**Background**

A household-appliance brand wants a robotic vacuum cleaner for homes with hard floors and low-pile carpet. It has the robot made under contract and sells it to people who look after it themselves. The robot cleans unattended, finds its own way without a map and returns to its dock.

**Goals**

- Lift dust, crumbs and hair by brushing and suction, with 1.4 kPa from the fan.
- Clean for 90 minutes on a charge and recharge within 5 hours.
- Travel at 0.25 m/s or more.
- Hold one litre of dirt, up to 0.5 kg.
- Sweep at least 10 mm beyond each side of the body, for dirt along skirting boards.
- Stop at stairs and on touching furniture.
- Let the owner empty it, clear hair from the main brush and change the battery without tools.
- Show its state so that it can be read from across a room.

**Constraints**

- 100,000 robots a year.
- Body no more than 400 mm across; it must pass under furniture with 125 mm clear. Mass up to 4 kg.
- Indoors, 5 to 40 °C, among dust, hair and carpet fibre; 1,000 hours of cleaning.
- IEC 60335-1 and IEC 60335-2-2. A child's finger must not reach the fan when the dirt container is out.
- It uses the brand's existing dock: 24 V, 1 A, on two contacts 93 mm apart, which touch the underside 50 mm behind the robot's front edge. The dock sends a 38 kHz infrared beacon. The same supply also comes on a 5.5 × 2.1 mm plug.
- The maker is a contract manufacturer of small appliances. It has a toolroom, plastics and metal shops, electronics lines and final assembly, and the trade's usual suppliers of castings, pressings, machined parts, rubber, textiles, coatings, motors and cells.

# The design

### What the floor asks for

I plan on 3.5 kg, or 34 N. About 11 N rests on each drive wheel and 12 N on a front caster. Carpet resists rolling with perhaps a tenth of the weight, 3.4 N, and the main brush drags with about 1.5 N, so the wheels must push with 5 N together.

Heights below are measured from the robot's top, down towards the floor. The flat underside is at 94 mm and the floor at 107 mm.

### Fitting brush, wheels, bin and fan into one circle

The body is 353 mm across. From the front come caster, battery, roller, bin and fan, with a wheel on each side of the bin.

| Choice | Alternative | Why it loses |
|---|---|---|
| Wheel axle 47 mm behind the centre | Axle on the centre line | The wheels' inner faces are 200 mm apart and would stand beside the 258 mm roller guard. The roller would lose over 50 mm. |
| Fan upright behind the bin | Fan flat over the bin | The fan is 31 mm deep and would take that from 73 mm of bin height. |
| Roller motor parallel, with a belt | Motor in line with the roller | Can and shaft take 45 mm, which leaves 184 mm of a 229 mm roller. |
| Gears along a swinging arm | Gearmotor in line with the wheel | The 31 mm motor alone would reach to 69 mm from the middle. The bin's well ends at 78 mm. |

The rear axle has a price. Turning on the spot, the front sweeps a radius of 46.8 + 176.5 = 223 mm, so in a tight corner the robot must first back out.

### Wheels that follow the floor

Each wheel is 70 mm in diameter, on an arm 53.5 mm long. The arm drops 22°, which lowers the wheel by 20 mm. The motor sits on the pivot axis, so it only turns in place as the arm swings.

A tension spring pulls a 39.5 mm lever with 9.5 N. That gives 9.5 × 39.5 / 53 = 7 N at the wheel, less than the 11 N it carries, so the arm rests on its stop. In reverse, traction tries to unfold the arm: 3.7 N × 40 mm = 148 N·mm, against (11 − 7) × 53 = 212 N·mm. At rated torque it stays put; at peak torque in reverse it can lift off, so the controller must still hold reverse to under 212 / 40 = 5.3 N a wheel, or 0.185 N·m.

Four gear stages give 3 × 2.5 × 2.75 × 2.67 = 55:1. At 85 rpm the robot travels at 0.31 m/s.

At 0.55 N·m the last gear's teeth carry 0.55 / 0.0112 = 49 N, about 44 MPa. The motor's 1.6 A stall current would raise that to about 75 MPa, beyond acetal's yield. The driver therefore limits the current to 0.94 A. The pinion that meets this gear bears the same 49 N in PA6, which yields at about 45 MPa when damp. Its stress must be worked out before release, and the limit lowered if it comes near that.

| Drive | Rated / peak torque | Force at the rim | Bearings |
|---|---|---|---|
| Wheel, each | 0.13 / 0.55 N·m | 3.7 / 15.7 N | two sintered bushes, 5 mm axle |
| Roller, 1,380 rpm | 0.04 / 0.18 N·m | 1.5 / 6.8 N | two ball bearings at the belt, one bush at the far end |
| Side brush, each, 150 rpm | 0.03 / 0.08 N·m | 0.35 / 0.9 N | inside the bought gearmotor |
| Fan, 14,000 rpm | 0.007 / 0.015 N·m | – | inside the bought blower |

Two wheels give 7.4 N at rated torque against the 5 N needed.

### From floor to filter

The roller carries 114 nylon tufts in three chevron rows and reaches 1.2 mm past the floor line. A 14:56 toothed belt drives it. Fixed centres of 46.16 mm set the belt's tension, so no tensioner is needed. A resettable fuse holds 1.1 A and opens on a jam, whatever the controller does.

Dirt enters low in the bin's front wall through a throat of 90 × 17.8 mm. Air leaves through a mesh, a pleated E10 filter, the fan and a rear grille. Bars with slots of 3.4 to 4 mm guard the fan's eye, and the fan also stops when a magnet on the bin is gone.

Two side brushes, 103.5 mm either side of the middle, reach 86.5 mm and sweep 380 mm.

### Stairs, furniture and the dock

Two of the six downward infrared sensors lie 25.6 mm ahead of the trailing caster's contact. With 20 ms of delay, 19.4 mm remain to stop in. That asks for 0.31² / (2 × 0.0194) = 2.5 m/s², or 8.7 N, a friction of 0.4 at the drive wheels.

With no view to the rear, the robot could back down a stair. So two sensors look down on either side of the blower, 95 mm behind the axle. Their worst case is an edge at 31° to the path: they and the side pair see it only 8.7 mm before a tyre gets there. At 0.15 m/s and with the same delay, 5.7 mm remain, which asks for 0.15² / (2 × 0.0057) = 2.0 m/s². The controller therefore limits reverse to 0.15 m/s, and any of these four sensors stops it.

The bumper wraps 158° of the front and slides 4 mm. A switch on each side senses it. Four bosses then stop it, each ribbed and webbed to the shell's wall. Its switches are wired so that a broken lead reads as a hit.

Plated pads of 36 × 20 mm meet the dock's contacts. Three receivers look for its beacon.

### Pieces at 100,000 a year

That volume pays for moulds, so most shapes are drafted and draw in one direction. Slides are kept for side openings and undercuts.

| Family | Material | Process | What it asks of the shape |
|---|---|---|---|
| Chassis, top shell, bumper, battery hatch | PC-ABS V0 | injection moulding | 3 mm chassis and top walls, ribs, cored bosses |
| Top cover, bin, windows, lenses | PC | injection moulding | even walls |
| Guard, roller housing, wheel housings, bin lid | ABS | injection moulding | windows over the lid's barbs and the spring posts' lips |
| Belt case, which carries the roller motor | ABS V0 | injection moulding | cored bearing seat |
| Arm plates and covers | PA6-GF30 | injection moulding | lapped joint round the grease |
| Wheel gears | acetal and PA6 in turn | injection moulding | unlike plastics in each mesh |
| Tyre | TPE | overmoulded on an ABS hub | parted between two rows of blocks |
| Roller core | ABS tube | sawn and drilled | straight tube, welded end caps |
| Wheel axle, caster stem | steel C10C | cold headed | head and knurls |
| Charging pad | brass C260, nickelled | stamped | tabs folded under the deck |
| Gaskets, battery pad | foam | die cut | flat outlines |

Motors, blower, battery, bearings, screws, pins, switches, filter and bristles are bought.

### Power, leads and light

Four 18650 cells hold 14.4 V × 3.5 Ah = 50 Wh. The charger works without the controller or the power switch, so a flat pack still wakes.

The leads plug into one main board. Series and pole counts differ between duties, so a motor plug can't enter a sensor's socket. Only the lamps' plug and those of the rear stair sensors are alike, so lamps and stair sensors must be tested on each finished robot. Forks on the wheel housings and the battery bay carry the leads, with slack at the swinging arms.

Colour lamps shine through a window into a diffuser, which lights the whole top cover.

### Building it and opening it again

1. Wheel drives, roller head, blower, bumper and bin are built as units.
2. The chassis takes windows, pads, caster and side drives, then roller head, wheel drives and blower.
3. Bumper, sensor carrier and main board follow, and the leads are plugged in.
4. The top shell closes with eight screws from below, two of them under the battery's foam pad.
5. Battery, roller, guard, side brushes, bin and cover go on last.

The owner lifts the bin out under the cover, unlatches the guard to free the roller, and opens the battery hatch with a fingertip. Each side brush is held by one cross-head screw.

### Check against the brief

| Target | Verdict |
|---|---|
| Pick-up, with 1.4 kPa | Blower's rating; to be tested with filter and ducts |
| 90 minutes | To be tested on hard floor: an estimated 22 W gives 50 / 22 = 2.3 h, but the fan alone takes 15 W of that. With 22 / 14.4 = 1.5 A there and 2.6 A on carpet, a home with half of each needs (1.5 + 2.6) / 2 × 1.5 = 3.1 Ah. Cells of 2.6 Ah would fall 0.5 Ah short, so the pack has cells of 3.5 Ah; to be tested. Missed on constant carpet, which empties them in 3.5 / 2.6 = 1.3 h. That stays open: the controller must cut the draw there to 3.5 / 1.5 = 2.3 A, or the brand must say whether the mixed home is the measure |
| Recharge in 5 h | 3.5 h at 1 A, plus the taper; to be tested |
| 0.25 m/s | Met, 0.31 m/s |
| One litre | Met as space, barely. The bin holds 1.116 l empty; the filter basket takes 0.061 l, finger well and lid 0.043 l, which leaves 1.01 l. How much of that fills before dirt covers the mesh is to be tested |
| 0.5 kg of dirt | Three lid clips share about 18 N with bin weight and gasket drag; to be tested |
| 10 mm beyond each side | Met, 13.5 mm |
| Stop at stairs and furniture | To be tested, at stairs also in reverse at 0.15 m/s. Backwards, no switch feels furniture: the rear needs one, or the controller must back only along the way it came |
| No tools for bin, main brush, battery | Met |
| State seen across a room | To be tested |
| 400 mm across | Met, 354 mm with the dock lens |
| 125 mm clear | Met, 107 mm on its wheels |
| 4 kg | 3.5 kg estimated; to be weighed |
| 1,000 h at 5 to 40 °C, in dust and hair | To be tested; the brushed motors are the doubt. Their makers must state the brushes' life at these loads; any that falls short must become brushless. The 1,000 / 1.5 = 667 charges also exceed the 500 or so that such cells are commonly rated for, so the brand must plan for a second pack |
| Finger guard | Slots of 3.4 to 4 mm; to be tested with the standard's probes |
| Both IEC standards | To be tested |
| Dock and plug | Met for the contacts and plug: pads 93 mm apart, 49.5 mm behind the front edge. Finding the beacon is to be tested |
| 100,000 a year | Moulding, stamping and heading suit it; cycle times to be tested |

The litre sets two sizes. The basket is 15 mm deep, of which the filter needs about 13 mm; at 40 mm it would take another 0.13 l. The bin is 110 mm long, with the blower close behind it; at 106 mm it would lose 0.04 l. Together they would leave 1.01 − 0.13 − 0.04 = 0.84 l.

Steps are a weak spot. The guard clears the floor by 5 mm, and the 22 mm caster wheel needs about 15 N to climb a 4 mm edge from rest, which is all the grip that the tyres have at a friction of 0.7. The brand has yet to say how high the door sills and carpet edges are; for 4 mm or more the caster wheel must grow.

design.py (build123d, millimetres) builds the pieces and their assembly, and ends with product, the parts list, where each made piece names the folder of its shop programs. Its other words: bodies: what moves as one, the first standing still; joins: how the copies of a body hold; joints: a tree, each at 0 in the pose drawn; stops: copies that meet at the end of a range; couples: gears, screws, belts and cables; followers: pushed along until they touch; springs: their two ends; cables: drawn only; order: each copy with the way it comes from, and how far; show: about six seconds of the product at work; yearly: how many are made in a year; spec: the ratings, loads, sizes and flows of such a product; drives: what moves each axis; tools: tool points with their payload. Part 1 of 4:

FILE: design.py
"""Round robot vacuum, lying on its back: the top cover is on the floor, the deck (its underside) faces up, the front is -y."""
import math
from functools import cache

from build123d import *


# Body
R, DECK, SEAM, WALL, EDGE_R = 176.5, 94, 21, 3, 31
UNDER = DECK - WALL
SIDE_DRAFT = 0.7
FRONT_R, STEP_Y, FRONT_RIM = 159, -27, 64.25  # the front half stands back behind the bumper
RIM_BLEND, BLEND_Z, OPENING_BLEND, BOSS_BLEND = 1.5, 90.4, 0.8, 2  # on the deck: its front rim, the edges of wheel wells and caster socket, the side lenses' bosses
WELL_D, WELL_FLOOR, WELL_R = 9, 26, 167  # screw wells for the top shell
WELL_ANGLES = (-1.5, 181.5, 58, 122)  # the rear pair
GUARD_WELL = (71.5, -7)
WELL_SPIGOT, LAP_ARCS, LAP_H = 0.8, ((-7, 85), (95, 187)), 1.7  # the top shell's bosses enter the wells, and its lip the rim
WINDOW, WINDOW_R, WINDOW_LAP = (-66.5, 66.5, 7, 77), 16, 3
LABEL, BADGE = (-63, 63, 85, 117), (-16, 16, 124, 139.5)
GRILLE_X, GRILLE_PITCH, GRILLE_SLOTS, GRILLE_Z = -72, 6, 7, (27, 51)  # exhaust
PANEL_ANGLE, PANEL_R, PANEL_Z, PANEL_W, PANEL_H = 10.5, 168.5, 42, 32, 20
PANEL_PITCH, PANEL_EAR, PANEL_EAR_Z = 8, (19.5, 8), 67

# Thread-forming screws: major diameter, pilot, clearance hole, boss
LARGE, SMALL = (2.9, 2.3, 3.2, 6.2), (2.2, 1.75, 2.4, 4.8)
EAR = 2.4  # thickness under a screw's head
BUSH_PRESS, HUB_PRESS, SHAFT_FLAT = 0.08, 0.04, 0.5  # interference of bushes and bearings in their moulded seats and of the pulley's hub in its bearing, depth of the flat on a motor's shaft

# Top
CROWN_Z, RIM_Z, RECESS_R, RECESS_Z, COVER_R = 4.5, 13.2, 141, 9, 139.4
HINGE_Y, HINGE_Z, HINGE_ARM, KNUCKLE_W, KNUCKLE_R, HINGE_PIN_D, HINGE_PIN_L, TAIL, COVER_SWING = 146.5, 3.6, (8, 26), 8, 3.5, 3, 32, 12, 105
HINGE_END = HINGE_ARM[1] + 0.5 + KNUCKLE_W
FINGER_W, FINGER_ROOM, FINGER_REACH, FINGER_DEPTH = 32, 12, 7, 8  # the scoop at the cover's front: ahead of its rim, and under it
COVER_RIM, CATCH_R, CATCH_ANGLE = RECESS_Z - 0.05, 133.5, 17
BUTTON_Y, BUTTON_D, BUTTON_TRAVEL, BUTTON_PLAY = -118, 14, 0.25, 0.4
LIGHT_WINDOW, DIFFUSER_R, DIFFUSER_Z = (-27, 27, BUTTON_Y - 9, BUTTON_Y + 9), 127, (5.4, 8.4)
LIGHT_BOARD, LIGHT_HOLE_X, LIGHT_Z, LIGHT_PLUG_X = (80, 22), 34.5, 19.5, 22

# Bumper
BUMPER_END, BUMPER_WALL, SKIRT_Z, LIP_R, LIP_Z, BUMPER_TRAVEL = -33.5, 2.8, 64, 166, 90, 4
BAND_Z, BAND_END, EYE_D = (27, 46), -39, 7
BAND_LAP = 1.2  # the rebate that the band is welded into
SHELF_Z, SKIRT_SCREW_R, SKIRT_SCREW_ANGLES = 61.8, 170, (9, 45, 73)
GUIDES, GUIDE_PLAY = ((124, -84), (74, -128)), (0.2, 1.2)  # the wide front slots let it yaw when one side is struck
RETURN_X, RETURN_Y, RETURN_Z, HOOK_POST_D = 45, (-144, -116), 55, 3
HOOK_LIP, HOOK_LIP_T, SHUT_OFF = 0.6, 1.5, 3  # the lip that keeps a spring's hook on its post, and the draft of the window over it
GUIDE_RIB = (2.2, 10)  # thickness, and reach behind the boss
RIDER, RIDER_HOLE, RIDER_HOLE_D = (85.5, 102, -R, -124), (94.5, -135), 4.5  # lugs that ride between the chassis' rim and the sensor carrier
BUMP_SWITCH, PUSHER_X = (104, -100), 108
PUSHER_END = 5.9  # from the switch's holes with the bumper right in; it works the switch also when the bumper yaws
CARRIER_Z, CARRIER_R = (59.3, 61.5), 138.5
SENSOR_ANGLES, SENSOR_R, SENSOR_STOP = (0, 35, -35, 68, -68), 153, 41.5
DOCK_BOARD, DOCK_R, DOCK_HOLE_Y, DOCK_PLUG_Y, DOCK_LENS_Z = (8.4, 34), 168, 13.5, 7.3, 5
DOCK_SIGHTS = ((0, SEAM), (54, 36), (-54, 36))  # angle and height of each dock receiver: one behind the eye, two behind the band

# Cliff sensors: angle and radius of the window's middle
FRONT_CLIFF, SIDE_CLIFF, REAR_CLIFF, LENS, LENS_FLOOR, LENS_TOP = (-75.8, 154.7), (-3.8, 155.5), (66, 155.5), (10, 24), 84, (93.1, 94.6)
IR_BOARD, IR_EDGE, IR_PITCH, IR_PLUG_X, FRONT_IR_SHIFT = (12, 21), 3, 6, -5.8, -1.9
IR_HOLE_D, BAFFLE_Y, LENS_WALL, LENS_PANE = 4.2, (2.65, 3.9), 1.05, 1.4
PRISMS_Y, PRISM_W, PRISM_ANGLE = (4.2, 6.6), 2.4, 30  # steps inside each pane, which aim lamp and receiver at one spot of the floor
BOARD_T = 1.6

# Charging pads and battery
PAD_X, PAD_Y, PAD_W, PAD_L, PAD_TOP, PAD_T, PAD_STEP, PAD_TAIL = 46.5, -127, 36, 20, 95.6, 0.4, 1.6, 3
PAD_TAB, PAD_BEND_R = 4, 0.35
HATCH, HATCH_T, HATCH_LOBE = (-47, 47, -106, -69.8), 2.4, (-65.5, -47, -94, -81.5)
HATCH_LATCH_X, HATCH_LATCH_T, HATCH_LATCH_Z, HATCH_BARB, HATCH_TOE, HATCH_RIB = (-58.6, -50.4), 1.6, 79, 1.7, 3.5, (-40, 40, -74.6, -73)
BAY, BAY_FLOOR, BAY_WALL, PACK = (-44.5, 33.5, -102.5, -77.5), 20.5, 2.4, (75, 22, 67.5)  # four 18650 cells in a row, their board on one flank
BAY_X, BAY_Y, BAY_SCREW_X = (BAY[0] + BAY[1]) / 2, (BAY[2] + BAY[3]) / 2, 24.5
BAY_SEAT, BAY_CUP_D, BAY_CUP_T = 18.4, 6.6, 2  # two screws lie in cups below the bay's floor, under the foam pad
BAY_SHELF, PACK_SOCKET_X, PACK_SOCKET, PACK_PITCH = 68, 39.7, (5.8, 12), 3  # the pack plugs in on a shelf beside it

# Caster
CASTER_Y, SOCKET_D, SOCKET_FLOOR, TRAIL, CASTER_Z, CASTER_D, CASTER_W = -131.5, 50, 76, 9, 96, 22, 22
STEM_D, STEM_END, STEM_HEAD_Z, STEM_BOSS_Z = 4, 63.5, 84.5, 66

# Side brushes
BRUSH, DISH_FLOOR, HUB_D, HUB_Z, HUB_SEAT = (103.5, -98), 85.5, 28, (86, 94.5), 91.3
BRUSH_REACH, BUNDLE_TIP_W, BUNDLE_D, BUNDLE_ROOT, BUNDLE_RISE, BUNDLE_DEPTH = 86.5, 10.5, 2.8, (12.3, 91), 27, 6.5
GEARBOX_TOP, GEARBOX_EAR_Z, GEARBOX_MOTOR_X, SQUARE, SQUARE_TOP = 80.5, 78, -26, 5, 89.5
GEARBOX_EARS = ((-13.5, -18.5), (-13.5, 18.5), (-44.5, 0))

# Roller and guard
ROLLER_Y, ROLLER_Z, ROLLER_L, CORE_D, CORE_BORE, TUFT_R = -42, 82, 229, 20, 12, 26.5
TUFT_D, TUFT_ROOT_D, TUFT_PITCH, TUFT_TWIST, TUFT_FIRST, TUFT_ROWS, TUFTS_A_SIDE = 5, 4, 5.5, 9.5, -54, 3, 20
GUARD, GUARD_TOP, GUARD_ARCH_R, GUARD_T = (-129, 129, -69.5, -8.5), 101.8, 72, 2.4
GUARD_OPENING, GUARD_RIB_PITCH, GUARD_RIB_W, LATCH_X, LATCH_W, LATCH_FLOOR = (-117, 117, -65, -20), 60.5, 4, 90, 12, 89
GUARD_MID = (GUARD[2] + GUARD[3]) / 2
GUARD_SEAM = (120, -25.5)  # corner of the fine seam at each end
SCRAPER_FLOOR = 95.5  # of the groove behind the openings
CHAMBER_R, CHAMBER_WALL, CHAMBER_X, CHAMBER_RIM = 26.9, 2, 119, 88
CHAMBER_EARS, THROAT, THROAT_Y, BLOCK, BLOCK_LIP = ((62, -76), (108, -7)), (-45, 45, 62, 79.8), 0.5, (12, 7.4), 1.4
BELT_PITCH, BELT_TEETH, BELT_W, PULLEY_TEETH, BELT_CENTRES, PITCH_LINE = 1.5, 98, 4, (56, 14), 46.16, 0.23  # six teeth of the small pulley are in mesh
CASE_DEPTH, CASE_LUG, CASE_SCREWS, DRIVE_SQUARE, ROLLER_PIN_SEAT = 8.6, (21, 25.3), ((12, 18), (12, -18), (BELT_CENTRES + 16, 0)), 6.2, 6
HUB_BEARING, PIN_BEARING, HUB_BOSS_D, HUB_BOSS_Z, ROLLER_PIN_D = (10, 11.6, 15, 4), (4, 5.6, 9, 4), 18.4, -3, 2.96  # 6700 and 684: bore, inner ring, outside, width
PULLEY_PIN_D = 4.008  # 4 m6 at its middle size: a light press in the bearing
MAIN_BOARD, MAIN_Y, MAIN_Z, MAIN_HOLES = (128, 66), -38, 40, ((56, -62), (56, -20))

# Wheels. An arm's own X runs from its pivot to the axle, its Z points outboard from the plate's inner face.
WHEEL_D, WHEEL_W, WHEEL_Z, RIM_D, TREAD_DEPTH, TREAD_BLOCKS = 70, 15.5, -16.7, 60.4, 2, 20
WHEEL_WELL = ((97.3, 9.5), (122, 9.5), (122, 23), (136.5, 23), (136.5, 97.5), (115.8, 97.5), (115.8, 89.5), (97.3, 89.5))
ARM_X, PIVOT_Y, PIVOT_Z, ARM_RISE, ARM_DROP = 116.7, 100, 67, 5.5, 22  # the pivot
FLANGE_R, ARM_R, ARM_PLATE, ARM_WALL, ARM_LOW, ARM_HIGH, ARM_STEP = 28, (13.4, 19), 2, 1.7, 10.9, 18.7, 16
STAGES = ((0.5, 12, 36), (0.6, 12, 30), (0.6, 12, 33), (0.7, 12, 32))  # module, pinion, wheel
LEVELS = ((2.6, 5), (5.3, 8.1), (8.4, 11.6), (11.9, 16.7))  # each wheel's faces
SHIFT, BACKLASH = 0.3, 0.08
SHAFTS = [sum(m * (a + b) / 2 for m, a, b in STAGES[:k]) for k in range(5)]
ARM_L = SHAFTS[-1]
PIN_SEAT, PIN_LENGTHS = 0.5, (10, 18, 18)  # the gear pins stand in blind holes at both ends
PIN_ENDS = [(x, PIN_SEAT + length + 0.1) for x, length in zip(SHAFTS[1:], PIN_LENGTHS)]
ARM_SCREWS = ((ARM_L + 3.5, 23.3), (ARM_L + 3.5, -23.3), (10, 19.5))
AXLE_D, AXLE_TIP_D, AXLE_Z, AXLE_BOSS_Z, SLEEVE_D, SLEEVE_L, TRUNNION_D = 5, 4.5, (-15.7, 15), (-7, 8), 29, 23.5, 7
LEVER_W, LEVER_T, LEVER_EYE, LEVER_PEG, SPRING_POST_Y, SPRING_POST_D, LEVER_EYE_D = 8, 3, 39.5, 28, 22, 4.4, 2.6
HOOD = ((94.6, 7), (139.5, 7), (139.5, 98), (123.5, 118.5), (94.6, 118.5))
HOOD_FLOOR, HOOD_EARS, SADDLE_X, DROP_SWITCH = 33.5, ((89.5, 18), (89.5, 70), (144.5, 68)), (128, 131.2), (128.5, 81.8)

# Bin and fan
BIN, BIN_Z, BIN_R, BIN_WALL, BIN_DRAFT = (-74, 74, 3.5, 113.5), (14, 89.7), 8, 2.4, 0.6
BIN_WELL, BIN_WELL_WALL = (-75.3, 75.3, 2.2, 116.8), 3
CLIP_X, CLIP_W, CLIP_L, FILTER_Y, FILTER_DEPTH, SCREEN_BEAD_W = 60, 10, 10, 114.4, 13, 12
AIR_Z, SCREEN, SCREEN_DEPTH, SCREEN_PITCH, SCREEN_HOLE = 54, (91, 56), 15, 3.6, 1.9
SCREEN_FIELD = (-8, 8, -25.5, -18)  # a plain field in the mesh
PORT_LEAD, GRIP, GRIP_DEPTH, HANDLE_W, BIN_MAGNET = 2, (-30, 30, 24, 61), 16, 16, (61, BIN[2] - 0.4, 35)
FAN_BARS, FAN_BAR_W = 6, 1.2  # slots of 3.4 stop a child's finger
GASKET_T, DUCT_Y, DUCT_DEPTH, DUCT_EAR, DUCT_EAR_Z = 4, FILTER_Y + 4, 9, (60, 125.5), 68
FAN_Y, FAN_D, FAN_EYE, FAN_LUG_R, FAN_LUG_ANGLES = DUCT_Y + DUCT_DEPTH + 2.8, 66, 32, 40, (25, -25, 205)

# Plugs on the main board: x, y and JST series. Series and poles differ from one duty to the next, so that no motor's plug fits a sensor's socket. Only light and rear cliff are alike, so both must be tested on each finished robot. Those of both sides stand here for the right one
PLUG_PITCH = {"SH": 1, "GH": 1.25, "ZH": 1.5, "PH": 2, "XH": 2.5, "VH": 3.96}
SIDE_PLUGS = {"brush": (56, -54.4, "PH"), "bump": (56, -48.4, "ZH"), "outer sensor": (56, -34.6, "GH"), "side cliff": (56, -29, "ZH"), "drop": (45, -26.6, "GH"), "wheel": (42, -20, "PH"),
              "inner sensor": (45, -66.5, "GH"), "front cliff": (35, -66.5, "ZH"), "side dock": (45, -60.4, "ZH"), "rear cliff": (45, -12, "SH")}
PLUGS = {"battery": (23.5, -66.5, "VH"), "light": (11, -66.5, "SH"), "pads": (0, -66.5, "XH"), "middle sensor": (-11, -66.5, "GH"), "middle dock": (-26, -66.5, "ZH"),
         "roller": (-56, -42.4, "XH"), "switch": (34, -47, "VH"), "socket": (45, -34.6, "XH"), "fan": (26, -20, "PH")}

# Forks that carry the leads: their planes in y, and their slots in x and z
FRONT_FORK_Y, FRONT_FORK_SLOT, REAR_FORK_Y, REAR_FORK_SLOT = -99, (47.3, 51.8, 32), (44, 117), (81.7, 87, 30)

SIDES = (1, -1)


def tan(degrees):
    return math.tan(math.radians(degrees))


def polar(r, degrees):
    return r * math.cos(math.radians(degrees)), r * math.sin(math.radians(degrees))


def paired(*points):
    """All the points, then their twins across the middle plane."""
    return [(side * x, y) for side in SIDES for x, y in points]


def grown(limits, by):
    x0, x1, y0, y1 = limits
    return x0 - by, x1 + by, y0 - by, y1 + by


def centred(width, height):
    return -width / 2, width / 2, -height / 2, height / 2


def outline(points, r=0):
    with BuildSketch() as sketch:
        Polygon(*(points if sum(a[0] * b[1] - a[1] * b[0] for a, b in zip(points, [*points[1:], points[0]])) > 0 else points[::-1]), align=None)
        if r:
            fillet(sketch.vertices(), r)
    return sketch.face()


def rect(limits, r=0):
    x0, x1, y0, y1 = limits
    return outline([(x0, y0), (x1, y0), (x1, y1), (x0, y1)], r)


def sector(r0, r1, a0, a1):
    with BuildSketch() as sketch:
        with BuildLine():
            inner, outer = CenterArc((0, 0), r0, a0, a1 - a0), CenterArc((0, 0), r1, a0, a1 - a0)
            Line(inner @ 0, outer @ 0)
            Line(inner @ 1, outer @ 1)
        make_face()
    return sketch.face()


def oval(r0, length, r1):
    """Two circles on the X axis with their common tangents."""
    angle = math.degrees(math.acos((r0 - r1) / length))
    with BuildSketch() as sketch:
        with BuildLine():
            near, far = CenterArc((0, 0), r0, angle, 360 - 2 * angle), CenterArc((length, 0), r1, -angle, 2 * angle)
            Line(near @ 1, far @ 0)
            Line(far @ 1, near @ 0)
        make_face()
    return sketch.face()


def prism(face, z0, z1, draft=0.6):
    """The face drawn from z0 to z1. It has its size at z0 and narrows by the draft, or widens if that is negative."""
    if not draft:
        return Solid.extrude(Pos(0, 0, z0) * face, (0, 0, z1 - z0))
    straight = prism(face, z0, z1, 0)
    walls = [f for f in straight.faces() if abs(f.normal_at().Z) < 0.01]
    return straight.draft(walls, Plane((0, 0, z0), z_dir=(0, 0, z1 - z0)), draft)


def block(limits, z0, z1, r=0, draft=0.6):
    return prism(rect(limits, r), z0, z1, draft)


def peg(at, z0, z1, d, draft=0.6):
    """A round of diameter d at z0, which narrows toward z1."""
    base, height = Plane((*at, z0), x_dir=(1, 0, 0), z_dir=(0, 0, z1 - z0)), abs(z1 - z0)
    return Solid.make_cone(d / 2, d / 2 - height * tan(draft), height, base) if draft else Solid.make_cylinder(d / 2, height, base)


def bore(at, z0, z1, d):
    return peg(at, z0, z1, d, 0)


def across(face, x0, x1, draft=0):
    """A section given in y and z, drawn along x."""
    return Plane.YZ * prism(face, x0, x1, draft)


def lengthwise(face, y0, y1, draft=0):
    """A section given in x and z, drawn along y."""
    return Plane.XZ * prism(face, -y0, -y1, draft)


def turned(points, radii=(), arcs=()):
    """A half section (r, z) revolved about Z. radii: (corner, radius); arcs: the points that are an arc's middle."""
    with BuildPart() as solid:
        with BuildSketch(Plane.XZ) as section:
            with BuildLine():
                for k, (a, b) in enumerate(zip(points, [*points[1:], points[0]])):
                    if k in arcs:
                        ThreePointArc(points[k - 1], a, b)
                    elif k + 1 not in arcs:
                        Line(a, b)
            make_face()
            for k, r in radii:
                fillet(section.vertices().sort_by_distance(points[k])[0], r)
        revolve(axis=Axis.Z)
    return solid.part


def cut(*solids):
    add(list(solids), mode=Mode.SUBTRACT)


def both(*solids):
    """Each solid and its mirror image across the middle plane."""
    return [*solids, *(s.mirror(Plane.YZ) for s in solids)]


def bosses(points, tip, root, screw=LARGE, depth=None):
    """Screw bosses from their tips to the wall, each with its cored pilot and a lead-in."""
    major, pilot, _, outside = screw
    way = math.copysign(1, root - tip)
    add([peg(p, tip, root, outside, -0.6) for p in points])
    depth = depth or min(abs(root - tip) - 1, 9 * pilot)
    cut(*(peg(p, tip, tip + way * depth, pilot, 0.55) for p in points))
    cut(*(peg(p, tip, tip + way * 0.5, major + 0.1, 55) for p in points))


def bush_seat(at, mouth, floor, d):
    """A bore that grips a bush or bearing of diameter d, with its lead-in."""
    return [bore(at, mouth, floor, d - BUSH_PRESS), peg(at, mouth, mouth + math.copysign(0.5, floor - mouth), d + 0.4, 30)]


def lead_in(at, mouth, toward, d, size=0.3):
    """The chamfer at the mouth of a bore of diameter d."""
    return peg(at, mouth, mouth + math.copysign(size + 0.05, toward - mouth), d + 2 * size, 45)


def hook_window(at, tip, d, side):
    """The opening in the wall over a post's lip, through which the mould forms it. side: the way along y that the lip points."""
    return Pos(*at) * block((-0.35 * d, 0.35 * d, *sorted((side * 0.375 * d, side * 1.1 * d))), tip + HOOK_LIP_T, tip + 14, draft=-SHUT_OFF)


def hook_post(at, root, tip, d, side):
    """A post for a tension spring, with a lip at its tip on the side where the hook bears."""
    add([peg(at, root, tip, d), Pos(*at) * block((-d / 4, d / 4, *sorted((0, side * (d / 2 + HOOK_LIP)))), tip + HOOK_LIP_T, tip)])
    cut(hook_window(at, tip, d, side))


def fork_slot(slot, y):
    x0, x1, floor = slot
    return block((x0, x1, y - 2, y + 2), floor, 15, draft=-1)


def flatted(d, z0, z1, less=0):
    """A motor's shaft of diameter d with its flat, or less some interference, the bore that it drives."""
    return bore((0, 0), z0, z1, d - less) & block((-d, d / 2 - SHAFT_FLAT, -d, d), z0, z1, draft=0)


def side_r(z):
    """Radius of the side wall at a height."""
    return R - abs(z - SEAM) * tan(SIDE_DRAFT)


WELLS = [polar(WELL_R, a) for a in WELL_ANGLES] + paired(GUARD_WELL)
BAY_SCREWS = [(BAY_X + side * BAY_SCREW_X, BAY_Y) for side in SIDES]  # they hold the front of the top shell
SKIRT_SCREWS = paired(*(polar(SKIRT_SCREW_R, a - 90) for a in SKIRT_SCREW_ANGLES))
BRUSH_PLACES = [Pos(side * BRUSH[0], BRUSH[1]) * Rot(0, 0, 90 - 90 * side) for side in SIDES]
GEARBOX_SCREWS = paired(*((BRUSH[0] + x, BRUSH[1] + y) for x, y in GEARBOX_EARS))
FRONT_CLIFFS, SIDE_CLIFFS = ([Rot(0, 0, turn) * Pos(r, 0) for a, r in pairs for turn in (a, 180 - a)] for pairs in ((FRONT_CLIFF,), (SIDE_CLIFF, REAR_CLIFF)))  # the rear pair has the side pair's lens
IR_PLACES = [place * Pos(FRONT_IR_SHIFT, 0) for place in FRONT_CLIFFS] + SIDE_CLIFFS
PANEL = Plane((*polar(PANEL_R, PANEL_ANGLE), PANEL_Z), x_dir=(*polar(1, PANEL_ANGLE + 90), 0), z_dir=(*polar(1, PANEL_ANGLE), 0)).location
PANEL_SCREWS = [tuple((PANEL * Pos(side * PANEL_EAR[0], 0, -PANEL_EAR[1])).position)[:2] for side in SIDES]
DOCKS = [Rot(0, 0, a - 90) * Pos(DOCK_R, 0, z + DOCK_LENS_Z + BOARD_T) * Rot(180, 0, 0) for a, z in DOCK_SIGHTS]
DOCK_SCREWS = [tuple((place * Pos(0, side * DOCK_HOLE_Y)).position) for place in DOCKS for side in SIDES]
ARMS = [Plane((side * ARM_X, PIVOT_Y, PIVOT_Z), x_dir=(0, *polar(1, 180 - ARM_RISE)), z_dir=(side, 0, 0)).location for side in SIDES]
ROLLER = Plane((0, ROLLER_Y, ROLLER_Z), x_dir=(0, 0, 1), z_dir=(1, 0, 0)).location
CASE = Plane((-CHAMBER_X, ROLLER_Y, ROLLER_Z), x_dir=(0, 0, -1), z_dir=(-1, 0, 0)).location
FILTER, DUCT, FAN = (Plane((0, y, AIR_Z), x_dir=(1, 0, 0), z_dir=(0, 1, 0)).location for y in (FILTER_Y, DUCT_Y, FAN_Y))
BUMPER_POSTS, CARRIER_POSTS = paired((RETURN_X, RETURN_Y[1])), paired((RETURN_X, RETURN_Y[0]))
WHEEL_POST, WHEEL_POST_TIP, RETURN_POST_TIP = (ARM_X + LEVER_T / 2, SPRING_POST_Y), PIVOT_Z - LEVER_EYE - 3.5, RETURN_Z - 4
CATCHES = paired(polar(CATCH_R, CATCH_ANGLE - 90))
TUFTS = [(side * TUFT_PITCH * (k + 1), -(TUFT_FIRST + TUFT_TWIST * k + row * 360 / TUFT_ROWS) % 360)
         for row in range(TUFT_ROWS) for k in range(TUFTS_A_SIDE) if abs(TUFT_PITCH * (k + 1) - GUARD_RIB_PITCH) > 1 for side in SIDES]  # along the roller, and round it


def set_back(inset, z0, z1, draft):
    """What the bumper takes from the front half, between the seam z0 and the far face z1."""
    with BuildPart() as room:
        add(block((-220, 220, -220, STEP_Y - 0.9 + inset), z0, z1, draft=-draft))
        cut(peg((0, 0), z0, z1, 2 * (FRONT_R + 0.9 - inset), draft))
    return room.part


def bumper_ends(z0, z1, draft=0.6):
    return block((-220, 220, -220, BUMPER_END), z0, z1, draft=draft)


def lens_outline(front, grow=0, reach=0):
    x0, x1, y0, y1 = grown(centred(*LENS), grow)
    with BuildSketch() as sketch:
        add(rect((x0, x1 + reach, y0, y1)))
        fillet(sketch.vertices().group_by(Axis.X)[0] if front else sketch.vertices(), (3.5 if front else 4.6) + grow)
    return sketch.face()


def bay(grow, top=DECK + 1):
    """The battery's slot and the shelf beside it, grown by so much of their wall."""
    less = (DECK + 1 - top) * tan(0.6)
    return [block(grown(limits, grow - less), top, floor - grow, 4 + grow - less) for limits, floor in ((BAY, BAY_FLOOR), ((BAY[0], -BAY[0], *BAY[2:]), BAY_SHELF)) if top > floor]


@cache
def chassis_form(inset):
    """The chassis as a solid, inset from its outer skin: 0 is the skin, WALL the room inside."""
    top, foot = DECK - inset, SEAM - bool(inset)
    with BuildPart() as form:
        add(turned([(0, foot), (R - inset, foot), (side_r(DECK) - inset, top), (0, top)], radii=[(2, EDGE_R - inset)]))
        cut(set_back(inset, SEAM - 2, DECK + 1, SIDE_DRAFT))
        if not inset:  # the two corners that face the bumper's ends
            fillet([e for e in form.edges() if e.length > 20 and e.center().Z > SEAM + 5 and abs(e.center().Y - STEP_Y) < 1.5 and abs(e.center().X) > FRONT_R + 4], 2)
            rounding = turned([(FRONT_R - 7, DECK + 1), (FRONT_R - 0.1, BLEND_Z), (FRONT_R + 1, UNDER - 9), (R, UNDER - 9), (R, DECK + 1)], radii=[(1, RIM_BLEND)])
            cut(rounding & block((-R, R, -R, STEP_Y - 14), UNDER - 9, DECK + 1, draft=-45))
            add(bay(BAY_WALL, SEAM))
        arch = GUARD_ARCH_R - inset
        blister = turned([(50, GUARD[1] - 0.6), (arch, GUARD[1] - 0.6), (arch - 3, GUARD[1] + 6.4 - inset * 0.7), (arch - 9.5, GUARD[1] + 10.5 - inset), (50, GUARD[1] + 10.5 - inset)], arcs=[2])
        blister = Pos(0, GUARD_MID, GUARD_TOP - 0.5 - GUARD_ARCH_R) * Rot(0, 90, 0) * blister
        add(both(blister & block((0, R, -R, R), top - 1, DECK + 20, draft=0)))
        if not inset:
            boss = prism(lens_outline(False, 2.2), LENS_TOP[0] - 0.6, LENS_TOP[0] - 6.9, -20)
            add([place * boss.fillet(BOSS_BLEND, boss.faces().sort_by(Axis.Z)[-1].edges()) for place in SIDE_CLIFFS])
            add(both(block((PAD_X - 9, PAD_X + 10, -R, PAD_Y), DECK, DECK - 4.5, draft=-25) & peg((0, 0), DECK, DECK - 5, 2 * FRONT_R - 0.6, -1)))  # lands from the pads to the rim
        dish = turned([(0, DISH_FLOOR - inset), (15 + inset * 0.8, DISH_FLOOR - inset), (19.3 + inset * 0.7, 91.6 - inset * 0.75), (27 + inset * 0.2, top + 0.15), (27 + inset * 0.2, DECK + 2), (0, DECK + 2)], arcs=[2])
        cut(*(place * dish for place in BRUSH_PLACES))
        cut(peg((0, CASTER_Y), DECK + 1, SOCKET_FLOOR - inset, SOCKET_D + 2 * inset * 0.8, 1))
        cut(*bay(BAY_WALL * inset / WALL))
        cut(*(peg(p, DECK + 1, WELL_FLOOR - inset, WELL_D + inset * 1.2) for p in WELLS))
        cut(*(place * prism(lens_outline(front, 0.15 + inset * 0.6, 9 * front), LENS_FLOOR - inset, DECK + 2, -1) for front, places in ((True, FRONT_CLIFFS), (False, SIDE_CLIFFS)) for place in places))
        cut(*both(block(grown((LATCH_X - 7, LATCH_X + 6.6, -7, 9), inset * 0.6), DECK + 1, LATCH_FLOOR - inset, 5.5 + inset * 0.6, 3)))  # finger room at the guard's latches
        cut(block(grown((HATCH_LOBE[0], HATCH_LATCH_X[0] + 4, *HATCH_LOBE[2:]), inset * 0.6), DECK + 1, LATCH_FLOOR - inset, 3.5 + inset * 0.6, 1))  # and at the hatch's
    return form.part


def on_deck(at):
    """Whether a point lies on the deck's skin, flat or rounded."""
    return math.hypot(max(math.hypot(at.X, at.Y) - side_r(DECK - EDGE_R) + EDGE_R, 0), at.Z - DECK + EDGE_R) > EDGE_R - 0.1


def chassis_openings():
    """Openings in the deck that taper inward."""
    return [block(grown(GUARD, 0.22), UNDER - 1.5, DECK + 12, draft=-1), block((*HATCH[:3], HATCH[3] + 1), DECK - HATCH_T, DECK + 1, 1, -1),
            block((HATCH_LATCH_X[0] - 0.3, HATCH[0], *HATCH_LOBE[2:]), LATCH_FLOOR - WALL - 0.5, DECK + 1, draft=-0.6), block((HATCH[1] - 7, HATCH[1] - 0.1, *HATCH_LOBE[2:]), UNDER - 4.5, DECK, draft=-0.6),
            block(grown(HATCH_RIB, 0.45), UNDER - 1.5, DECK, draft=-1),  # for the hatch's latch, toe and rib
            *both(prism(outline(WHEEL_WELL, 2.5), UNDER - 9, DECK + 1, -0.6)),
            *both(block((LATCH_X - LATCH_W / 2 - 0.4, LATCH_X + LATCH_W / 2 + 0.4, -9.5, 1), LATCH_FLOOR - WALL - 0.5, DECK + 1, draft=-0.6)),
            peg((0, CASTER_Y), STEM_BOSS_Z, SOCKET_FLOOR + 1, STEM_D + 0.2, -0.55)]


def front_relief():
    """Behind the bumper the wall ends in a rim, under which the sensors look out."""
    return block((-240, 240, -240, STEP_Y - 5), SEAM - 1, FRONT_RIM, draft=1) - bore((0, 0), SEAM - 2, DECK, 2 * (FRONT_R - WALL - 1))


def panel_window():
    y = polar(R - WALL, PANEL_ANGLE)[1]
    return across(Pos(y, PANEL_Z) * rect(centred(PANEL_W - 0.6, PANEL_H), 6), R - 12, R + 40, -1)


def grille():
    return [lengthwise(rect((x - 1.4, x + 1.4, *GRILLE_Z), 1.2), math.sqrt((R - WALL) ** 2 - x ** 2) - 2.5, 240, -0.6) for x in (GRILLE_X + k * GRILLE_PITCH for k in range(GRILLE_SLOTS))]


def pivot_bearings():
    """The two seats that an arm swings in."""
    return [Plane.YZ * bore((PIVOT_Y, PIVOT_Z), x0, x1, d + 0.4) for x0, x1, d in ((90, 100, SLEEVE_D), (SADDLE_X[0] - 1, SADDLE_X[1] + 1.5, TRUNNION_D))]


def pad_slots():
    return [block((PAD_X - PAD_W / 2 - 0.1, PAD_X + PAD_W / 2 + 0.1, y - 0.5, y + 0.5), UNDER - 1, DECK + 3, draft=0) for y in (PAD_Y - PAD_L / 2 + PAD_T / 2, PAD_Y + PAD_L / 2 + PAD_TAIL - PAD_T / 2)]


@cache
def make_chassis():
    with BuildPart() as inside:  # ribs and bosses that hang from the deck
        well_x, well_y = HOOD[0]
        add(both(block((well_x, well_x + 2, well_y, HOOD[4][1]), DECK, PIVOT_Z, draft=0.55), block((well_x, HOOD[1][0], well_y, well_y + 2), DECK, PIVOT_Z, draft=0.55),
                 block((HOOD[1][0] - 2, HOOD[1][0], well_y, 108), DECK, PIVOT_Z, draft=0.55), block((*SADDLE_X, 98, 120), DECK, PIVOT_Z, draft=0.55),
                 block((well_x + 1, 115.3, 89.9, 91.9), DECK, 84.5)))
        cut(*both(*pivot_bearings()))
        bosses(paired(*HOOD_EARS), PIVOT_Z, DECK)
        bosses(paired(*CHAMBER_EARS), ROLLER_Z, DECK, depth=9.5)
        bosses(GEARBOX_SCREWS, GEARBOX_EAR_Z, DECK, depth=9.5)
        for x, y in GUIDES:  # a rib behind each and a web to the wall lead a collision from the bumper's stops into the shell
            half, web = GUIDE_RIB[0] / 2, Rot(0, 0, math.degrees(math.atan2(y, x)))
            add(both(block((x - half, x + half, y, y + GUIDE_RIB[1]), DECK, FRONT_RIM + 0.1), web * block((math.hypot(x, y), R, -half, half), DECK, FRONT_RIM + 0.1)))
        bosses(paired(*GUIDES), CARRIER_Z[1], DECK)
        bosses(paired(DUCT_EAR), DUCT_EAR_Z, DECK)
        bosses(PANEL_SCREWS, PANEL_EAR_Z, DECK, depth=15)
        add(block(grown(HATCH, 1.5), DECK, UNDER - 1, 2))
        add(both(block((BAY[1] - 2, FRONT_FORK_SLOT[1] + 2.6, FRONT_FORK_Y - 1.4, FRONT_FORK_Y + 1.4), DECK, SEAM + 0.3, draft=0.55)))
        cut(*both(fork_slot(FRONT_FORK_SLOT, FRONT_FORK_Y)))
        add([Rot(0, 0, a) * block((WELL_R, R, -5.9, 5.9), DECK, WELL_FLOOR - WALL) for a in WELL_ANGLES])  # webs from the screw wells to the wall
        add(block((-14, 14, BAY[2] - 7, BAY[2] - 1), DECK, SOCKET_FLOOR - WALL))  # and from the caster's socket to the battery bay
        add(both(block((46.1, 47.9, 128, R), DECK, UNDER - 14), block((40, 120, 127.1, 128.9), DECK, UNDER - 9), block((HOOD[1][0] - 1, R, 57, 58.8), DECK, UNDER - 17)))  # stiffeners
        add(chassis_form(WALL / 2), mode=Mode.INTERSECT)
    with BuildPart() as chassis:
        add(chassis_form(0))
        cut(chassis_form(WALL))
        add(inside.solids())
        cut(front_relief())
        add(peg((0, CASTER_Y), STEM_BOSS_Z, SOCKET_FLOOR - 1, STEM_D + 4, -0.6))
        cut(*chassis_openings())
        fillet([e for e in chassis.edges(Select.LAST) if on_deck(e @ 0.5) and (e @ 0.5).Y > WHEEL_WELL[0][1] - 1 and abs((e @ 0.5).X) > WHEEL_WELL[0][0] - 1], OPENING_BLEND)
        fillet(chassis.edges().sort_by_distance((0, CASTER_Y + SOCKET_D / 2, DECK))[0], OPENING_BLEND)
        cut(*both(Pos(0, CASTER_Y, DECK + 0.4) * Rot(0, 0, 41) * Pos(SOCKET_D / 2 + 4.5, 0) * Rot(0, -28, 0) * block((-6, 0, -2.5, 2.5), 0, 4, draft=-3)))  # pry notches
        cut(block(WINDOW, UNDER - 1, DECK + 1, WINDOW_R, 0), block(LABEL, DECK - 0.25, DECK + 1, 2, 0), block(BADGE, DECK - 0.4, DECK + 1, 1, 0))
        add(both(block(grown((PAD_X - PAD_W / 2, PAD_X + PAD_W / 2, PAD_Y - PAD_L / 2 + 0.7, PAD_Y + PAD_L / 2 - 0.7), -0.2), DECK - 1, PAD_TOP - PAD_T, draft=0)))
        cut(*both(block((PAD_X - PAD_W / 2 - 0.2, PAD_X + PAD_W / 2 + 0.2, PAD_Y + PAD_L / 2 - 0.6, PAD_Y + PAD_L / 2 + PAD_TAIL + 0.3), PAD_TOP - PAD_STEP - PAD_T, DECK + 1, draft=0), *pad_slots()))
        cut(*(bore(p, WELL_FLOOR - WALL - 1, WELL_FLOOR + 1, LARGE[2]) for p in WELLS), *(bore(p, DISH_FLOOR - WALL - 1, DISH_FLOOR + 1, 10.4) for p in paired(BRUSH)))
        cut(*(place * bore((0, y), LENS_FLOOR - WALL - 1, LENS_FLOOR + 1, d) for place in IR_PLACES for y, d in ((0, SMALL[2]), (IR_PITCH, IR_HOLE_D), (-IR_PITCH, IR_HOLE_D))))
        half = LENS[0] / 2 - LENS_WALL - 0.15
        add([place * block((-half, half, *sorted(side * y for y in BAFFLE_Y)), LENS_FLOOR, top - LENS_PANE - 0.1)  # opaque walls between lamp and receiver, up to the pane
             for places, top in zip((SIDE_CLIFFS, FRONT_CLIFFS), LENS_TOP) for place in places for side in SIDES])
        add([peg(p, BAY_FLOOR - 1, BAY_SEAT - BAY_CUP_T, BAY_CUP_D + 2 * BAY_CUP_T) for p in BAY_SCREWS])
        cut(*(peg(p, BAY_FLOOR, BAY_SEAT, BAY_CUP_D) for p in BAY_SCREWS), *(bore(p, BAY_SEAT - BAY_CUP_T, BAY_FLOOR, LARGE[2]) for p in BAY_SCREWS))
        cut(Pos(PACK_SOCKET_X, BAY_Y) * block(grown(centred(*PACK_SOCKET), 0.1), BAY_SHELF - BAY_WALL - 0.1, BAY_SHELF + 1, draft=0))
        cut(*(peg(p, WELL_FLOOR - WALL, WELL_FLOOR - WALL + WELL_SPIGOT, LARGE[3] + 1, 25) for p in WELLS))
        cut(*(prism(sector(R - WALL - 1, R - WALL / 2, a - 0.3, b + 0.3), SEAM, SEAM + LAP_H + 0.2, 5) for a, b in LAP_ARCS))
        cut(panel_window(), *grille())
    return chassis.part


def make_bin_window():
    with BuildPart() as pane:
        add(block(grown(WINDOW, WINDOW_LAP), UNDER, BIN_Z[1], WINDOW_R + WINDOW_LAP, 0))
        add(block(grown(WINDOW, -0.15), UNDER, DECK, WINDOW_R - 0.15, 2))
        chamfer(pane.faces().sort_by(Axis.Z)[-1].edges(), 0.7)
        cut(block(grown(WINDOW, -2), BIN_Z[1], DECK - 2, WINDOW_R - 2, 3))
    return pane.part


def hatch_latch_width():
    return block((-R, R, HATCH_LOBE[2] + 0.3, HATCH_LOBE[3] - 0.3), DECK, HATCH_LATCH_Z - 1)


def make_battery_hatch():
    """A toe under the deck at one end and a square barb at the other: the pack's weight can't ease it open, a fingertip on the latch does."""
    edge, top, (outer, inner), t, foot = HATCH[1] - 0.25, DECK - HATCH_T, HATCH_LATCH_X, HATCH_LATCH_T, HATCH_LATCH_Z
    spring = outline([(inner, top - 1), (inner - 0.15, foot + 1.6), (inner - 1.7, foot), (outer + 1.7, foot), (outer + 0.1, foot + 1.6), (outer - HATCH_BARB, LATCH_BARB_Z - 0.5), (outer - HATCH_BARB, LATCH_BARB_Z),
                      (outer, LATCH_BARB_Z), (outer + 0.1, DECK), (outer + t - 0.1, DECK), (outer + t + 0.05, foot + t + 0.8), (outer + t + 0.8, foot + t), (inner - t - 0.9, foot + t), (inner - t - 0.15, foot + t + 0.8),
                      (inner - t, DECK), (-edge + 1, DECK), (-edge + 1, top), (inner + 1, top)])
    toe = outline([(edge - 2.2, top + 1), (edge - 2.1, UNDER - 2.9), (edge + HATCH_TOE, UNDER - 2.9), (edge + HATCH_TOE, UNDER - 1.6), (edge + HATCH_TOE - 1.5, UNDER - 1.1), (edge, UNDER - 1.1), (edge, top + 1)])
    with BuildPart() as hatch:
        add([lengthwise(section, *HATCH[2:]) for section in (spring, toe)])
        add(hatch_latch_width(), mode=Mode.INTERSECT)
        add(block(grown(HATCH, -0.25), top, DECK, 0.8, 0))
        add(block(HATCH_RIB, top, top - 7))
    return hatch.part


def cliff_lens(front):
    shift, top = FRONT_IR_SHIFT * front, LENS_TOP[front]
    pane, rise, half = top - LENS_PANE, PRISM_W * tan(PRISM_ANGLE), (LENS[0] - LENS_WALL) / 2
    with BuildPart() as lens:
        add(prism(lens_outline(front), LENS_FLOOR, top))
        fillet(lens.faces().sort_by(Axis.Z)[-1].edges(), 0.7)
        cut(prism(lens_outline(front, -LENS_WALL), LENS_FLOOR, pane))
        add([across(outline([(side * y, pane), (side * (y + 0.05), pane - rise), (side * (y + PRISM_W), pane)]), -half, half) for y in PRISMS_Y for side in SIDES])
        bosses([(shift, 0)], LENS_FLOOR, top - 1, SMALL, 7.5)
        cut(*(block((-3, 3, y - 0.3, y + 0.3), top - 0.2, top + 1, draft=0) for y in (-7.5, 0, 7.5)))
    return lens.part


def make_front_cliff_lens():
    return cliff_lens(True)


def make_side_cliff_lens():
    return cliff_lens(False)


def pad_line(folded=True):
    """The middle of the pad's strip in y and z: front tab, contact face, step, rear tab. The tabs go straight through the deck and are then folded under it."""
    front, rear, top, fold = (PAD_T - PAD_L) / 2, (PAD_L - PAD_T) / 2, PAD_TOP - PAD_T / 2, UNDER - PAD_T / 2
    face, tail = [(front, top), (rear, top), (rear, top - PAD_STEP), (rear + PAD_TAIL, top - PAD_STEP)], rear + PAD_TAIL
    if folded:
        return [(front + PAD_TAB, fold), (front, fold), *face, (tail, fold), (tail - PAD_TAB, fold)]
    end = fold - PAD_TAB + (2 - math.pi / 2) * (PAD_BEND_R + PAD_T / 2)
    return [(front, end), *face, (tail, end)]


def make_charging_pad(folded=True):
    with BuildPart() as pad:
        with BuildSketch(Plane.YZ):
            with BuildLine():
                FilletPolyline(pad_line(folded), radius=PAD_BEND_R + PAD_T / 2)
                offset(amount=PAD_T / 2, kind=Kind.INTERSECTION)
            make_face()
        extrude(amount=PAD_W, both=True)
        add(block(centred(PAD_W, 2 * PAD_L), 0, PAD_TOP, draft=0), mode=Mode.INTERSECT)
    return pad.part


def slotted_ear(x, y, z0, z1, width=9):
    """An ear that stands along the pull, its underside at y, with a slot that is open at its tip."""
    slot = LARGE[2] / 2
    with BuildPart() as ear:
        add(block((x - width / 2, x + width / 2, y - 0.04, y + EAR + 0.04), z0, z1, draft=0.55))
        cut(lengthwise(rect((x - slot, x + slot, *sorted((z1 - math.copysign(4 + slot, z1 - z0), z1 + z1 - z0))), slot - 0.1), y - 1, y + EAR + 1))
    return ear.part


def make_switch_panel():
    top = PANEL_EAR_Z - PANEL_Z
    with BuildPart() as panel:
        add(block(centred(PANEL_W + 3.6, PANEL_H + 3.6), 0, 7, 7.8))
        cut(block(centred(PANEL_W, PANEL_H), 0, 7, 6, -0.6))
        add(block((-0.7, 0.7, -PANEL_H / 2 - 1, PANEL_H / 2 + 1), 0, 7))
        add(Pos(0, 0, -PANEL_R) * Rot(90, 0, 0) * bore((0, 0), -30, 30, 2 * (side_r(PANEL_EAR_Z) - WALL - 0.1)), mode=Mode.INTERSECT)
        add(block((-PANEL_EAR[0] - 5, PANEL_EAR[0] + 5, -PANEL_H / 2 - 2, top + 0.2), 0, -2, 1, 0))
        add([slotted_ear(side * PANEL_EAR[0], top - EAR, -2, -PANEL_EAR[1] - 4) for side in SIDES])
        cut(Pos(-PANEL_PITCH, 0) * block(centred(8.5, 13.5), 1, -3, draft=0), bore((PANEL_PITCH, 0), 1, -3, 8.2))
    return panel.part


def band_section(grow=0):
    """The window band in y and z; it closes a little toward its ends, for the slides."""
    lean = (R + BAND_END) * tan(0.75)
    z0, z1 = BAND_Z[0] - 0.3 - grow, BAND_Z[1] + 0.3 + grow
    return outline([(-R - 8, z0), (BAND_END + grow, z0 + lean), (BAND_END + grow, z1 - lean), (-R - 8, z1)], 4 + grow)


def bumper_wall(inset, z0, z1):
    return peg((0, 0), z0, z1, 2 * (side_r(SEAM) + (SEAM - z0) * tan(SIDE_DRAFT) - inset), SIDE_DRAFT)


def band_opening(grow=0, depth=BUMPER_WALL):
    """The band's place in the bumper's wall: whole in the outer half, less its lap in the inner."""
    with BuildPart() as opening:
        add(across(band_section(grow), -R - 1, R + 1))
        cut(bore((0, 0), SEAM, SKIRT_Z, 2 * side_r(sum(BAND_Z) / 2) - BUMPER_WALL))
        add(across(band_section(grow - BAND_LAP), -R - 1, R + 1))
        cut(bumper_wall(depth, SEAM, SKIRT_Z))
    return opening.part


def eye_hole():
    return Plane.XZ * bore((0, SEAM), R - 6, R + 3, EYE_D + 0.1)


def dock_boss_cores():
    return [peg((x, y), SKIRT_Z, z + 10.5, 3, 0.55) for x, y, z in DOCK_SCREWS]


@cache
def make_bumper():
    with BuildPart() as bumper:
        add(bumper_wall(0, SEAM, SKIRT_Z))
        cut(bumper_wall(BUMPER_WALL, SEAM, SHELF_Z), bore((0, 0), SHELF_Z - 1, SKIRT_Z, 2 * LIP_R + 1))
        with BuildPart() as tongues:  # guides, spring hooks and switch pushers
            add(both(*(block((x - 8.5, x + 8.5, -R, y + 7), SHELF_Z, SKIRT_Z, 3, 0) for x, y in GUIDES), block((RETURN_X - 4.5, RETURN_X + 4.5, -R, RETURN_Y[1] + 3), SHELF_Z, SKIRT_Z, 2, 0)))
            add(both(block((PUSHER_X - 1, PUSHER_X + 1, -R, BUMP_SWITCH[1] - PUSHER_END - BUMPER_TRAVEL), SHELF_Z, RETURN_Z - 1), block((PUSHER_X - 1, PUSHER_X + 1, -R, BUMP_SWITCH[1] - PUSHER_END - BUMPER_TRAVEL), SHELF_Z, SKIRT_Z, draft=0)))
            for post in BUMPER_POSTS:
                hook_post(post, SHELF_Z, RETURN_POST_TIP, HOOK_POST_D, 1)
            add(both(block(RIDER, SHELF_Z, SKIRT_Z, 3, 0)))
            cut(*(bore(p, SHELF_Z, SKIRT_Z, RIDER_HOLE_D) for p in paired(RIDER_HOLE)))
            add(bumper_wall(BUMPER_WALL / 2, SEAM, SKIRT_Z), mode=Mode.INTERSECT)
            half = LARGE[3] / 2 + 0.08
            cut(*both(*(block((x - half - play, x + half + play, y - half - BUMPER_TRAVEL, y + half), SHELF_Z, SKIRT_Z, half - 0.1, 0) for (x, y), play in zip(GUIDES, GUIDE_PLAY))))
        add(bumper_ends(SEAM, SKIRT_Z), mode=Mode.INTERSECT)
        for x, y, z in DOCK_SCREWS:
            bosses([(x, y)], z, SKIRT_Z, SMALL, 9)
        cut(*dock_boss_cores())
        cut(*(bore(p, SHELF_Z, SKIRT_Z, SMALL[2]) for p in SKIRT_SCREWS), band_opening(depth=BUMPER_WALL + 1), eye_hole())
    return bumper.part


def make_window_band():
    with BuildPart() as band:
        add(bumper_wall(0, SEAM, SKIRT_Z))
        add(band_opening(-0.02), mode=Mode.INTERSECT)
    return band.part


SKIRT_R = side_r(SKIRT_Z) - 0.15


def skirt_ends():
    with BuildSketch() as side:
        add(outline([(-R - 5, SKIRT_Z), (BUMPER_END - 0.45, SKIRT_Z), (BUMPER_END - 1.1, LIP_Z + 0.3), (-R - 5, LIP_Z + 0.3)]))
        fillet(side.vertices().sort_by_distance((BUMPER_END, LIP_Z))[0], 7)
    return across(side.face(), -R - 5, R + 5)


def skirt_room():
    """What lies inside the middle of the skirt's wall."""
    return turned([(0, SKIRT_Z), (SKIRT_R - 1, SKIRT_Z), (SKIRT_R - 2.5, 77.3), (LIP_R + 4, LIP_Z - 1), (0, LIP_Z - 1)], arcs=[2])

def make_bumper_skirt():
    r = SKIRT_R
    with BuildPart() as skirt:
        add(turned([(r - 2.6, SKIRT_Z), (r, SKIRT_Z), (r - 1.3, 77.5), (LIP_R + 5.2, LIP_Z), (LIP_R + 1.2, LIP_Z), (LIP_R + 1.1, LIP_Z - 2.4), (LIP_R + 3.2, LIP_Z - 2.4), (r - 3.9, 77)], radii=[(3, 1.8)], arcs=[2, 7]))
        add(skirt_ends(), mode=Mode.INTERSECT)
        with BuildPart() as posts:
            add(both(*(Rot(0, 0, a - 90) * block((SKIRT_SCREW_R + 1, R, -1.8, 1.8), SKIRT_Z, LIP_Z, draft=-0.6) for a in SKIRT_SCREW_ANGLES)))
            bosses(SKIRT_SCREWS, SKIRT_Z, LIP_Z, SMALL, 12)
            add(skirt_room(), mode=Mode.INTERSECT)
    return skirt.part


def crown_z(r):
    return CROWN_Z + (RIM_Z - CROWN_Z) * (r - RECESS_R) / (R - RECESS_R)


def crown(inset):
    return turned([(0, SEAM + bool(inset)), (R - 0.15 - inset, SEAM + bool(inset)), (R - 0.35 - inset, crown_z(R - inset) + inset), (RECESS_R - 3, crown_z(RECESS_R - 3) + inset), (0, crown_z(RECESS_R - 3) + inset)], radii=[(2, 4 - inset)])


def cap_room(inset):
    r = R - 1.7 * inset
    return turned([(0, SEAM + 1), (r, SEAM + 1), (r - 0.2, crown_z(r) + inset), (RECESS_R, CROWN_Z + inset), (0, CROWN_Z + inset)])


def make_bumper_cap():
    inner = R - BUMPER_WALL - 0.1
    with BuildPart() as cap:
        add(crown(0))
        cut(cap_room(2.4), bore((0, 0), 0, SEAM, 2 * (FRONT_R + 0.75 + BUMPER_TRAVEL)))  # its inner edge stays clear of the top shell when pushed in
        add(both(*(prism(sector(inner - 1.05, inner, a, a + 30), SEAM, SEAM + 2, 0) for a in (-86, -48))))  # tongues that locate it for welding
        add(bumper_ends(SEAM + 2, 0), mode=Mode.INTERSECT)
        cut(eye_hole())
    return cap.part


def make_dock_eye():
    with BuildPart() as eye:
        add(turned([(0, -0.3), (0, 1.4), (1.4, 1.2), (2.3, 0.8), (2.3, 0.6), (EYE_D / 2 + 0.5, 0.6), (EYE_D / 2 + 0.5, 0), (EYE_D / 2, 0), (EYE_D / 2, -2.7), (2.2, -2.7), (2, -0.3)], arcs=[2]))
    return eye.part


SENSOR_PLACES = [Rot(0, 0, a - 90) * Pos(SENSOR_R, 0) for a in SENSOR_ANGLES]


@cache
def make_sensor_carrier():
    floor, top = CARRIER_Z
    half = IR_BOARD[1] / 2
    with BuildPart() as carrier:
        add(prism(sector(CARRIER_R, FRONT_R + 0.3, -166.5, -13.5), floor, top, 0))
        cut(block((-134, 134, -75, 0), floor, top, 3, 0))
        angles, gap = sorted((*SENSOR_ANGLES, -80.2, 80.2)), math.degrees(half / FRONT_R)
        add([prism(sector(FRONT_R - 2.3, FRONT_R, a - 90 + gap, b - 90 - gap), floor, SEAM + 0.3, 0.55) for a, b in zip(angles, angles[1:])])
        add([place * block((-1.8, 5, *sorted((side * (half - 1.7), side * (half + 1.9)))), floor, SEAM + 0.3, draft=0.55) for place in SENSOR_PLACES for side in SIDES])
        cut(*(place * block((-0.05, BOARD_T + 0.05, -half - 0.1, half + 0.1), SENSOR_STOP, SEAM, draft=-0.55) for place in SENSOR_PLACES))
        cut(*both(block((PUSHER_X - 1.8, PUSHER_X + 1.8, -R, BUMP_SWITCH[1] - 5.6), top, SEAM, draft=-0.55)))
        cut(*(Rot(0, 0, a - 90) * block((CARRIER_R, R, -DOCK_PLUG_Y - 3, DOCK_PLUG_Y + 3), z + DOCK_LENS_Z + 1, SEAM, draft=-0.55) for a, z in DOCK_SIGHTS[1:]))  # for the dock receivers' leads
        for post in CARRIER_POSTS:
            hook_post(post, floor, RETURN_POST_TIP, HOOK_POST_D, -1)
        add([bore(p, floor, floor - 5.5, 1.96) for p in paired(*((BUMP_SWITCH[0] + dx, BUMP_SWITCH[1]) for dx in SWITCH_HOLES))])
        cut(*(bore(p, floor, top, LARGE[2]) for p in paired(*GUIDES)))
    return carrier.part


def bin_well(inset):
    """With a pocket in front for the lid's clip."""
    pocket = block(grown((-CLIP_W + 0.5, CLIP_W - 0.5, BIN_WELL[2] - 3.2, BIN_WELL[2] + 5), inset), BIN_Z[0] + CLIP_L + 6 + inset, 0, 1 + inset, -BIN_DRAFT)
    return block(grown(BIN_WELL, inset), UNDER - 3 + (not inset), 0, BIN_R + 1 + inset, -BIN_DRAFT) + pocket


def hinge_pockets(inset):
    """The cover's tails swing down into them, and stop on their front walls just past upright."""
    tip = Vector(0, TAIL, COVER_RIM - HINGE_Z).rotate(Axis.X, COVER_SWING)
    front = HINGE_Y + tip.Y - (HINGE_Z + tip.Z) * tan(1) - 0.02
    return both(block(grown((HINGE_ARM[0] - 0.4, HINGE_ARM[1] + 0.4, front, HINGE_Y + tip.length + 0.5), inset), 0, HINGE_Z + tip.length + 0.4 + inset, 0.5 + inset, 1))


@cache
def top_form(inset):
    """The top shell as a solid, inset from its outer skin."""
    with BuildPart() as form:
        add(crown(inset))
        cut(set_back(inset, SEAM + 2, 0, 1))
        cut(peg((0, 0), 0, RECESS_Z + inset, 2 * (RECESS_R + inset), 1))
        cut(*hinge_pockets(inset))
        cut(block(grown((-FINGER_W / 2, FINGER_W / 2, -COVER_R - FINGER_ROOM, -COVER_R + FINGER_REACH), inset), 0, RECESS_Z + FINGER_DEPTH + inset, 4 + inset, 1))  # for a finger under the cover
    return form.part


def well_notches():
    """Where the throat and the fan duct meet the bin."""
    return [block((THROAT[0] - 7, THROAT[1] + 7, -5, 4), THROAT[2] - 7, DECK, draft=-1), block((-DUCT_EAR[0] - 6.5, DUCT_EAR[0] + 6.5, BIN_WELL[3] - 3, BIN_WELL[3] + 6), AIR_Z - 35, DECK, draft=-1)]


def hinge_hole(side, x, d):
    return Plane.YZ * bore((HINGE_Y, HINGE_Z), side * x, side * 240, d)


def shell_hinge_holes():
    return [hinge_hole(side, HINGE_END - HINGE_PIN_L - 0.3, HINGE_PIN_D - 0.06) for side in SIDES]


def knuckle(x0, x1, y0, z1):
    """A hinge lug, round about the pin and drafted up to z1."""
    with BuildPart() as lug:
        add(block((x0, x1, y0, HINGE_Y + KNUCKLE_R), HINGE_Z - KNUCKLE_R, z1, draft=-0.6))
        fillet(lug.faces().sort_by(Axis.Z)[0].edges().filter_by(Axis.X), KNUCKLE_R - 0.1)
    return lug.part


@cache
def make_top_shell():
    floor = RECESS_Z + WALL
    with BuildPart() as inside:
        add(bin_well(BIN_WELL_WALL))
        cut(*well_notches())
        bosses(WELLS, WELL_FLOOR - WALL + WELL_SPIGOT, 0, depth=9)
        bosses(BAY_SCREWS, BAY_SEAT - BAY_CUP_T, 0, depth=6.3)
        bosses(paired((LIGHT_HOLE_X, BUTTON_Y)), LIGHT_Z, 0, SMALL, 9)
        add([peg(p, 0, RECESS_Z + 4.6, 9.4) for p in CATCHES])
        add([place * block((-0.2, BOARD_T + 0.2, -3, 3), 0, SENSOR_STOP - IR_BOARD[0] - 0.15) for place in SENSOR_PLACES])  # fingers that keep the sensor boards in their grooves
        add([Rot(0, 0, a) * block((WELL_R + 2, R - 1, -0.8, 0.8), 0, SEAM) for a in WELL_ANGLES])
        add([block((-R, R, y - 0.9, y + 0.9), 0, floor + 2.5) for y in (-30, -55)])  # ribs
        add(both(*(block((x - 0.9, x + 0.9, -100, 105), 0, floor + 2.5) for x in (62, 100)), block((BIN_WELL[1], R, 54.1, 55.9), 0, floor + 2.5)))
        add(top_form(WALL / 2) + block(centred(400, 400), SEAM, DECK, draft=0), mode=Mode.INTERSECT)
    with BuildPart() as shell:
        add(top_form(0))
        cut(top_form(WALL))
        add(inside.solids())
        cut(bin_well(0))
        add(both(block((THROAT[1] + 11.3, THROAT[1] + 14.7, BIN_WELL[2] - 2.5, BIN[2] - 0.1), UNDER - 3, floor, draft=BIN_DRAFT)))  # the outlet gasket presses the bin onto these rails
        add([prism(sector(R - WALL - 0.1, R - WALL / 2 - 0.1, a, b), SEAM, SEAM + LAP_H, 8) for a, b in LAP_ARCS])
        add([knuckle(0.5 - HINGE_ARM[0], HINGE_ARM[0] - 0.5, HINGE_Y - KNUCKLE_R, RECESS_Z - 1.6), *both(knuckle(HINGE_END - KNUCKLE_W, HINGE_END, HINGE_Y - KNUCKLE_R, RECESS_Z - 0.8))])  # each pin is held at both ends
        cut(*shell_hinge_holes())
        cut(*(bore(p, 0, RECESS_Z + 3, 6.06) for p in CATCHES), block(LIGHT_WINDOW, RECESS_Z - 1, floor + 1, 8, 0))
    return shell.part
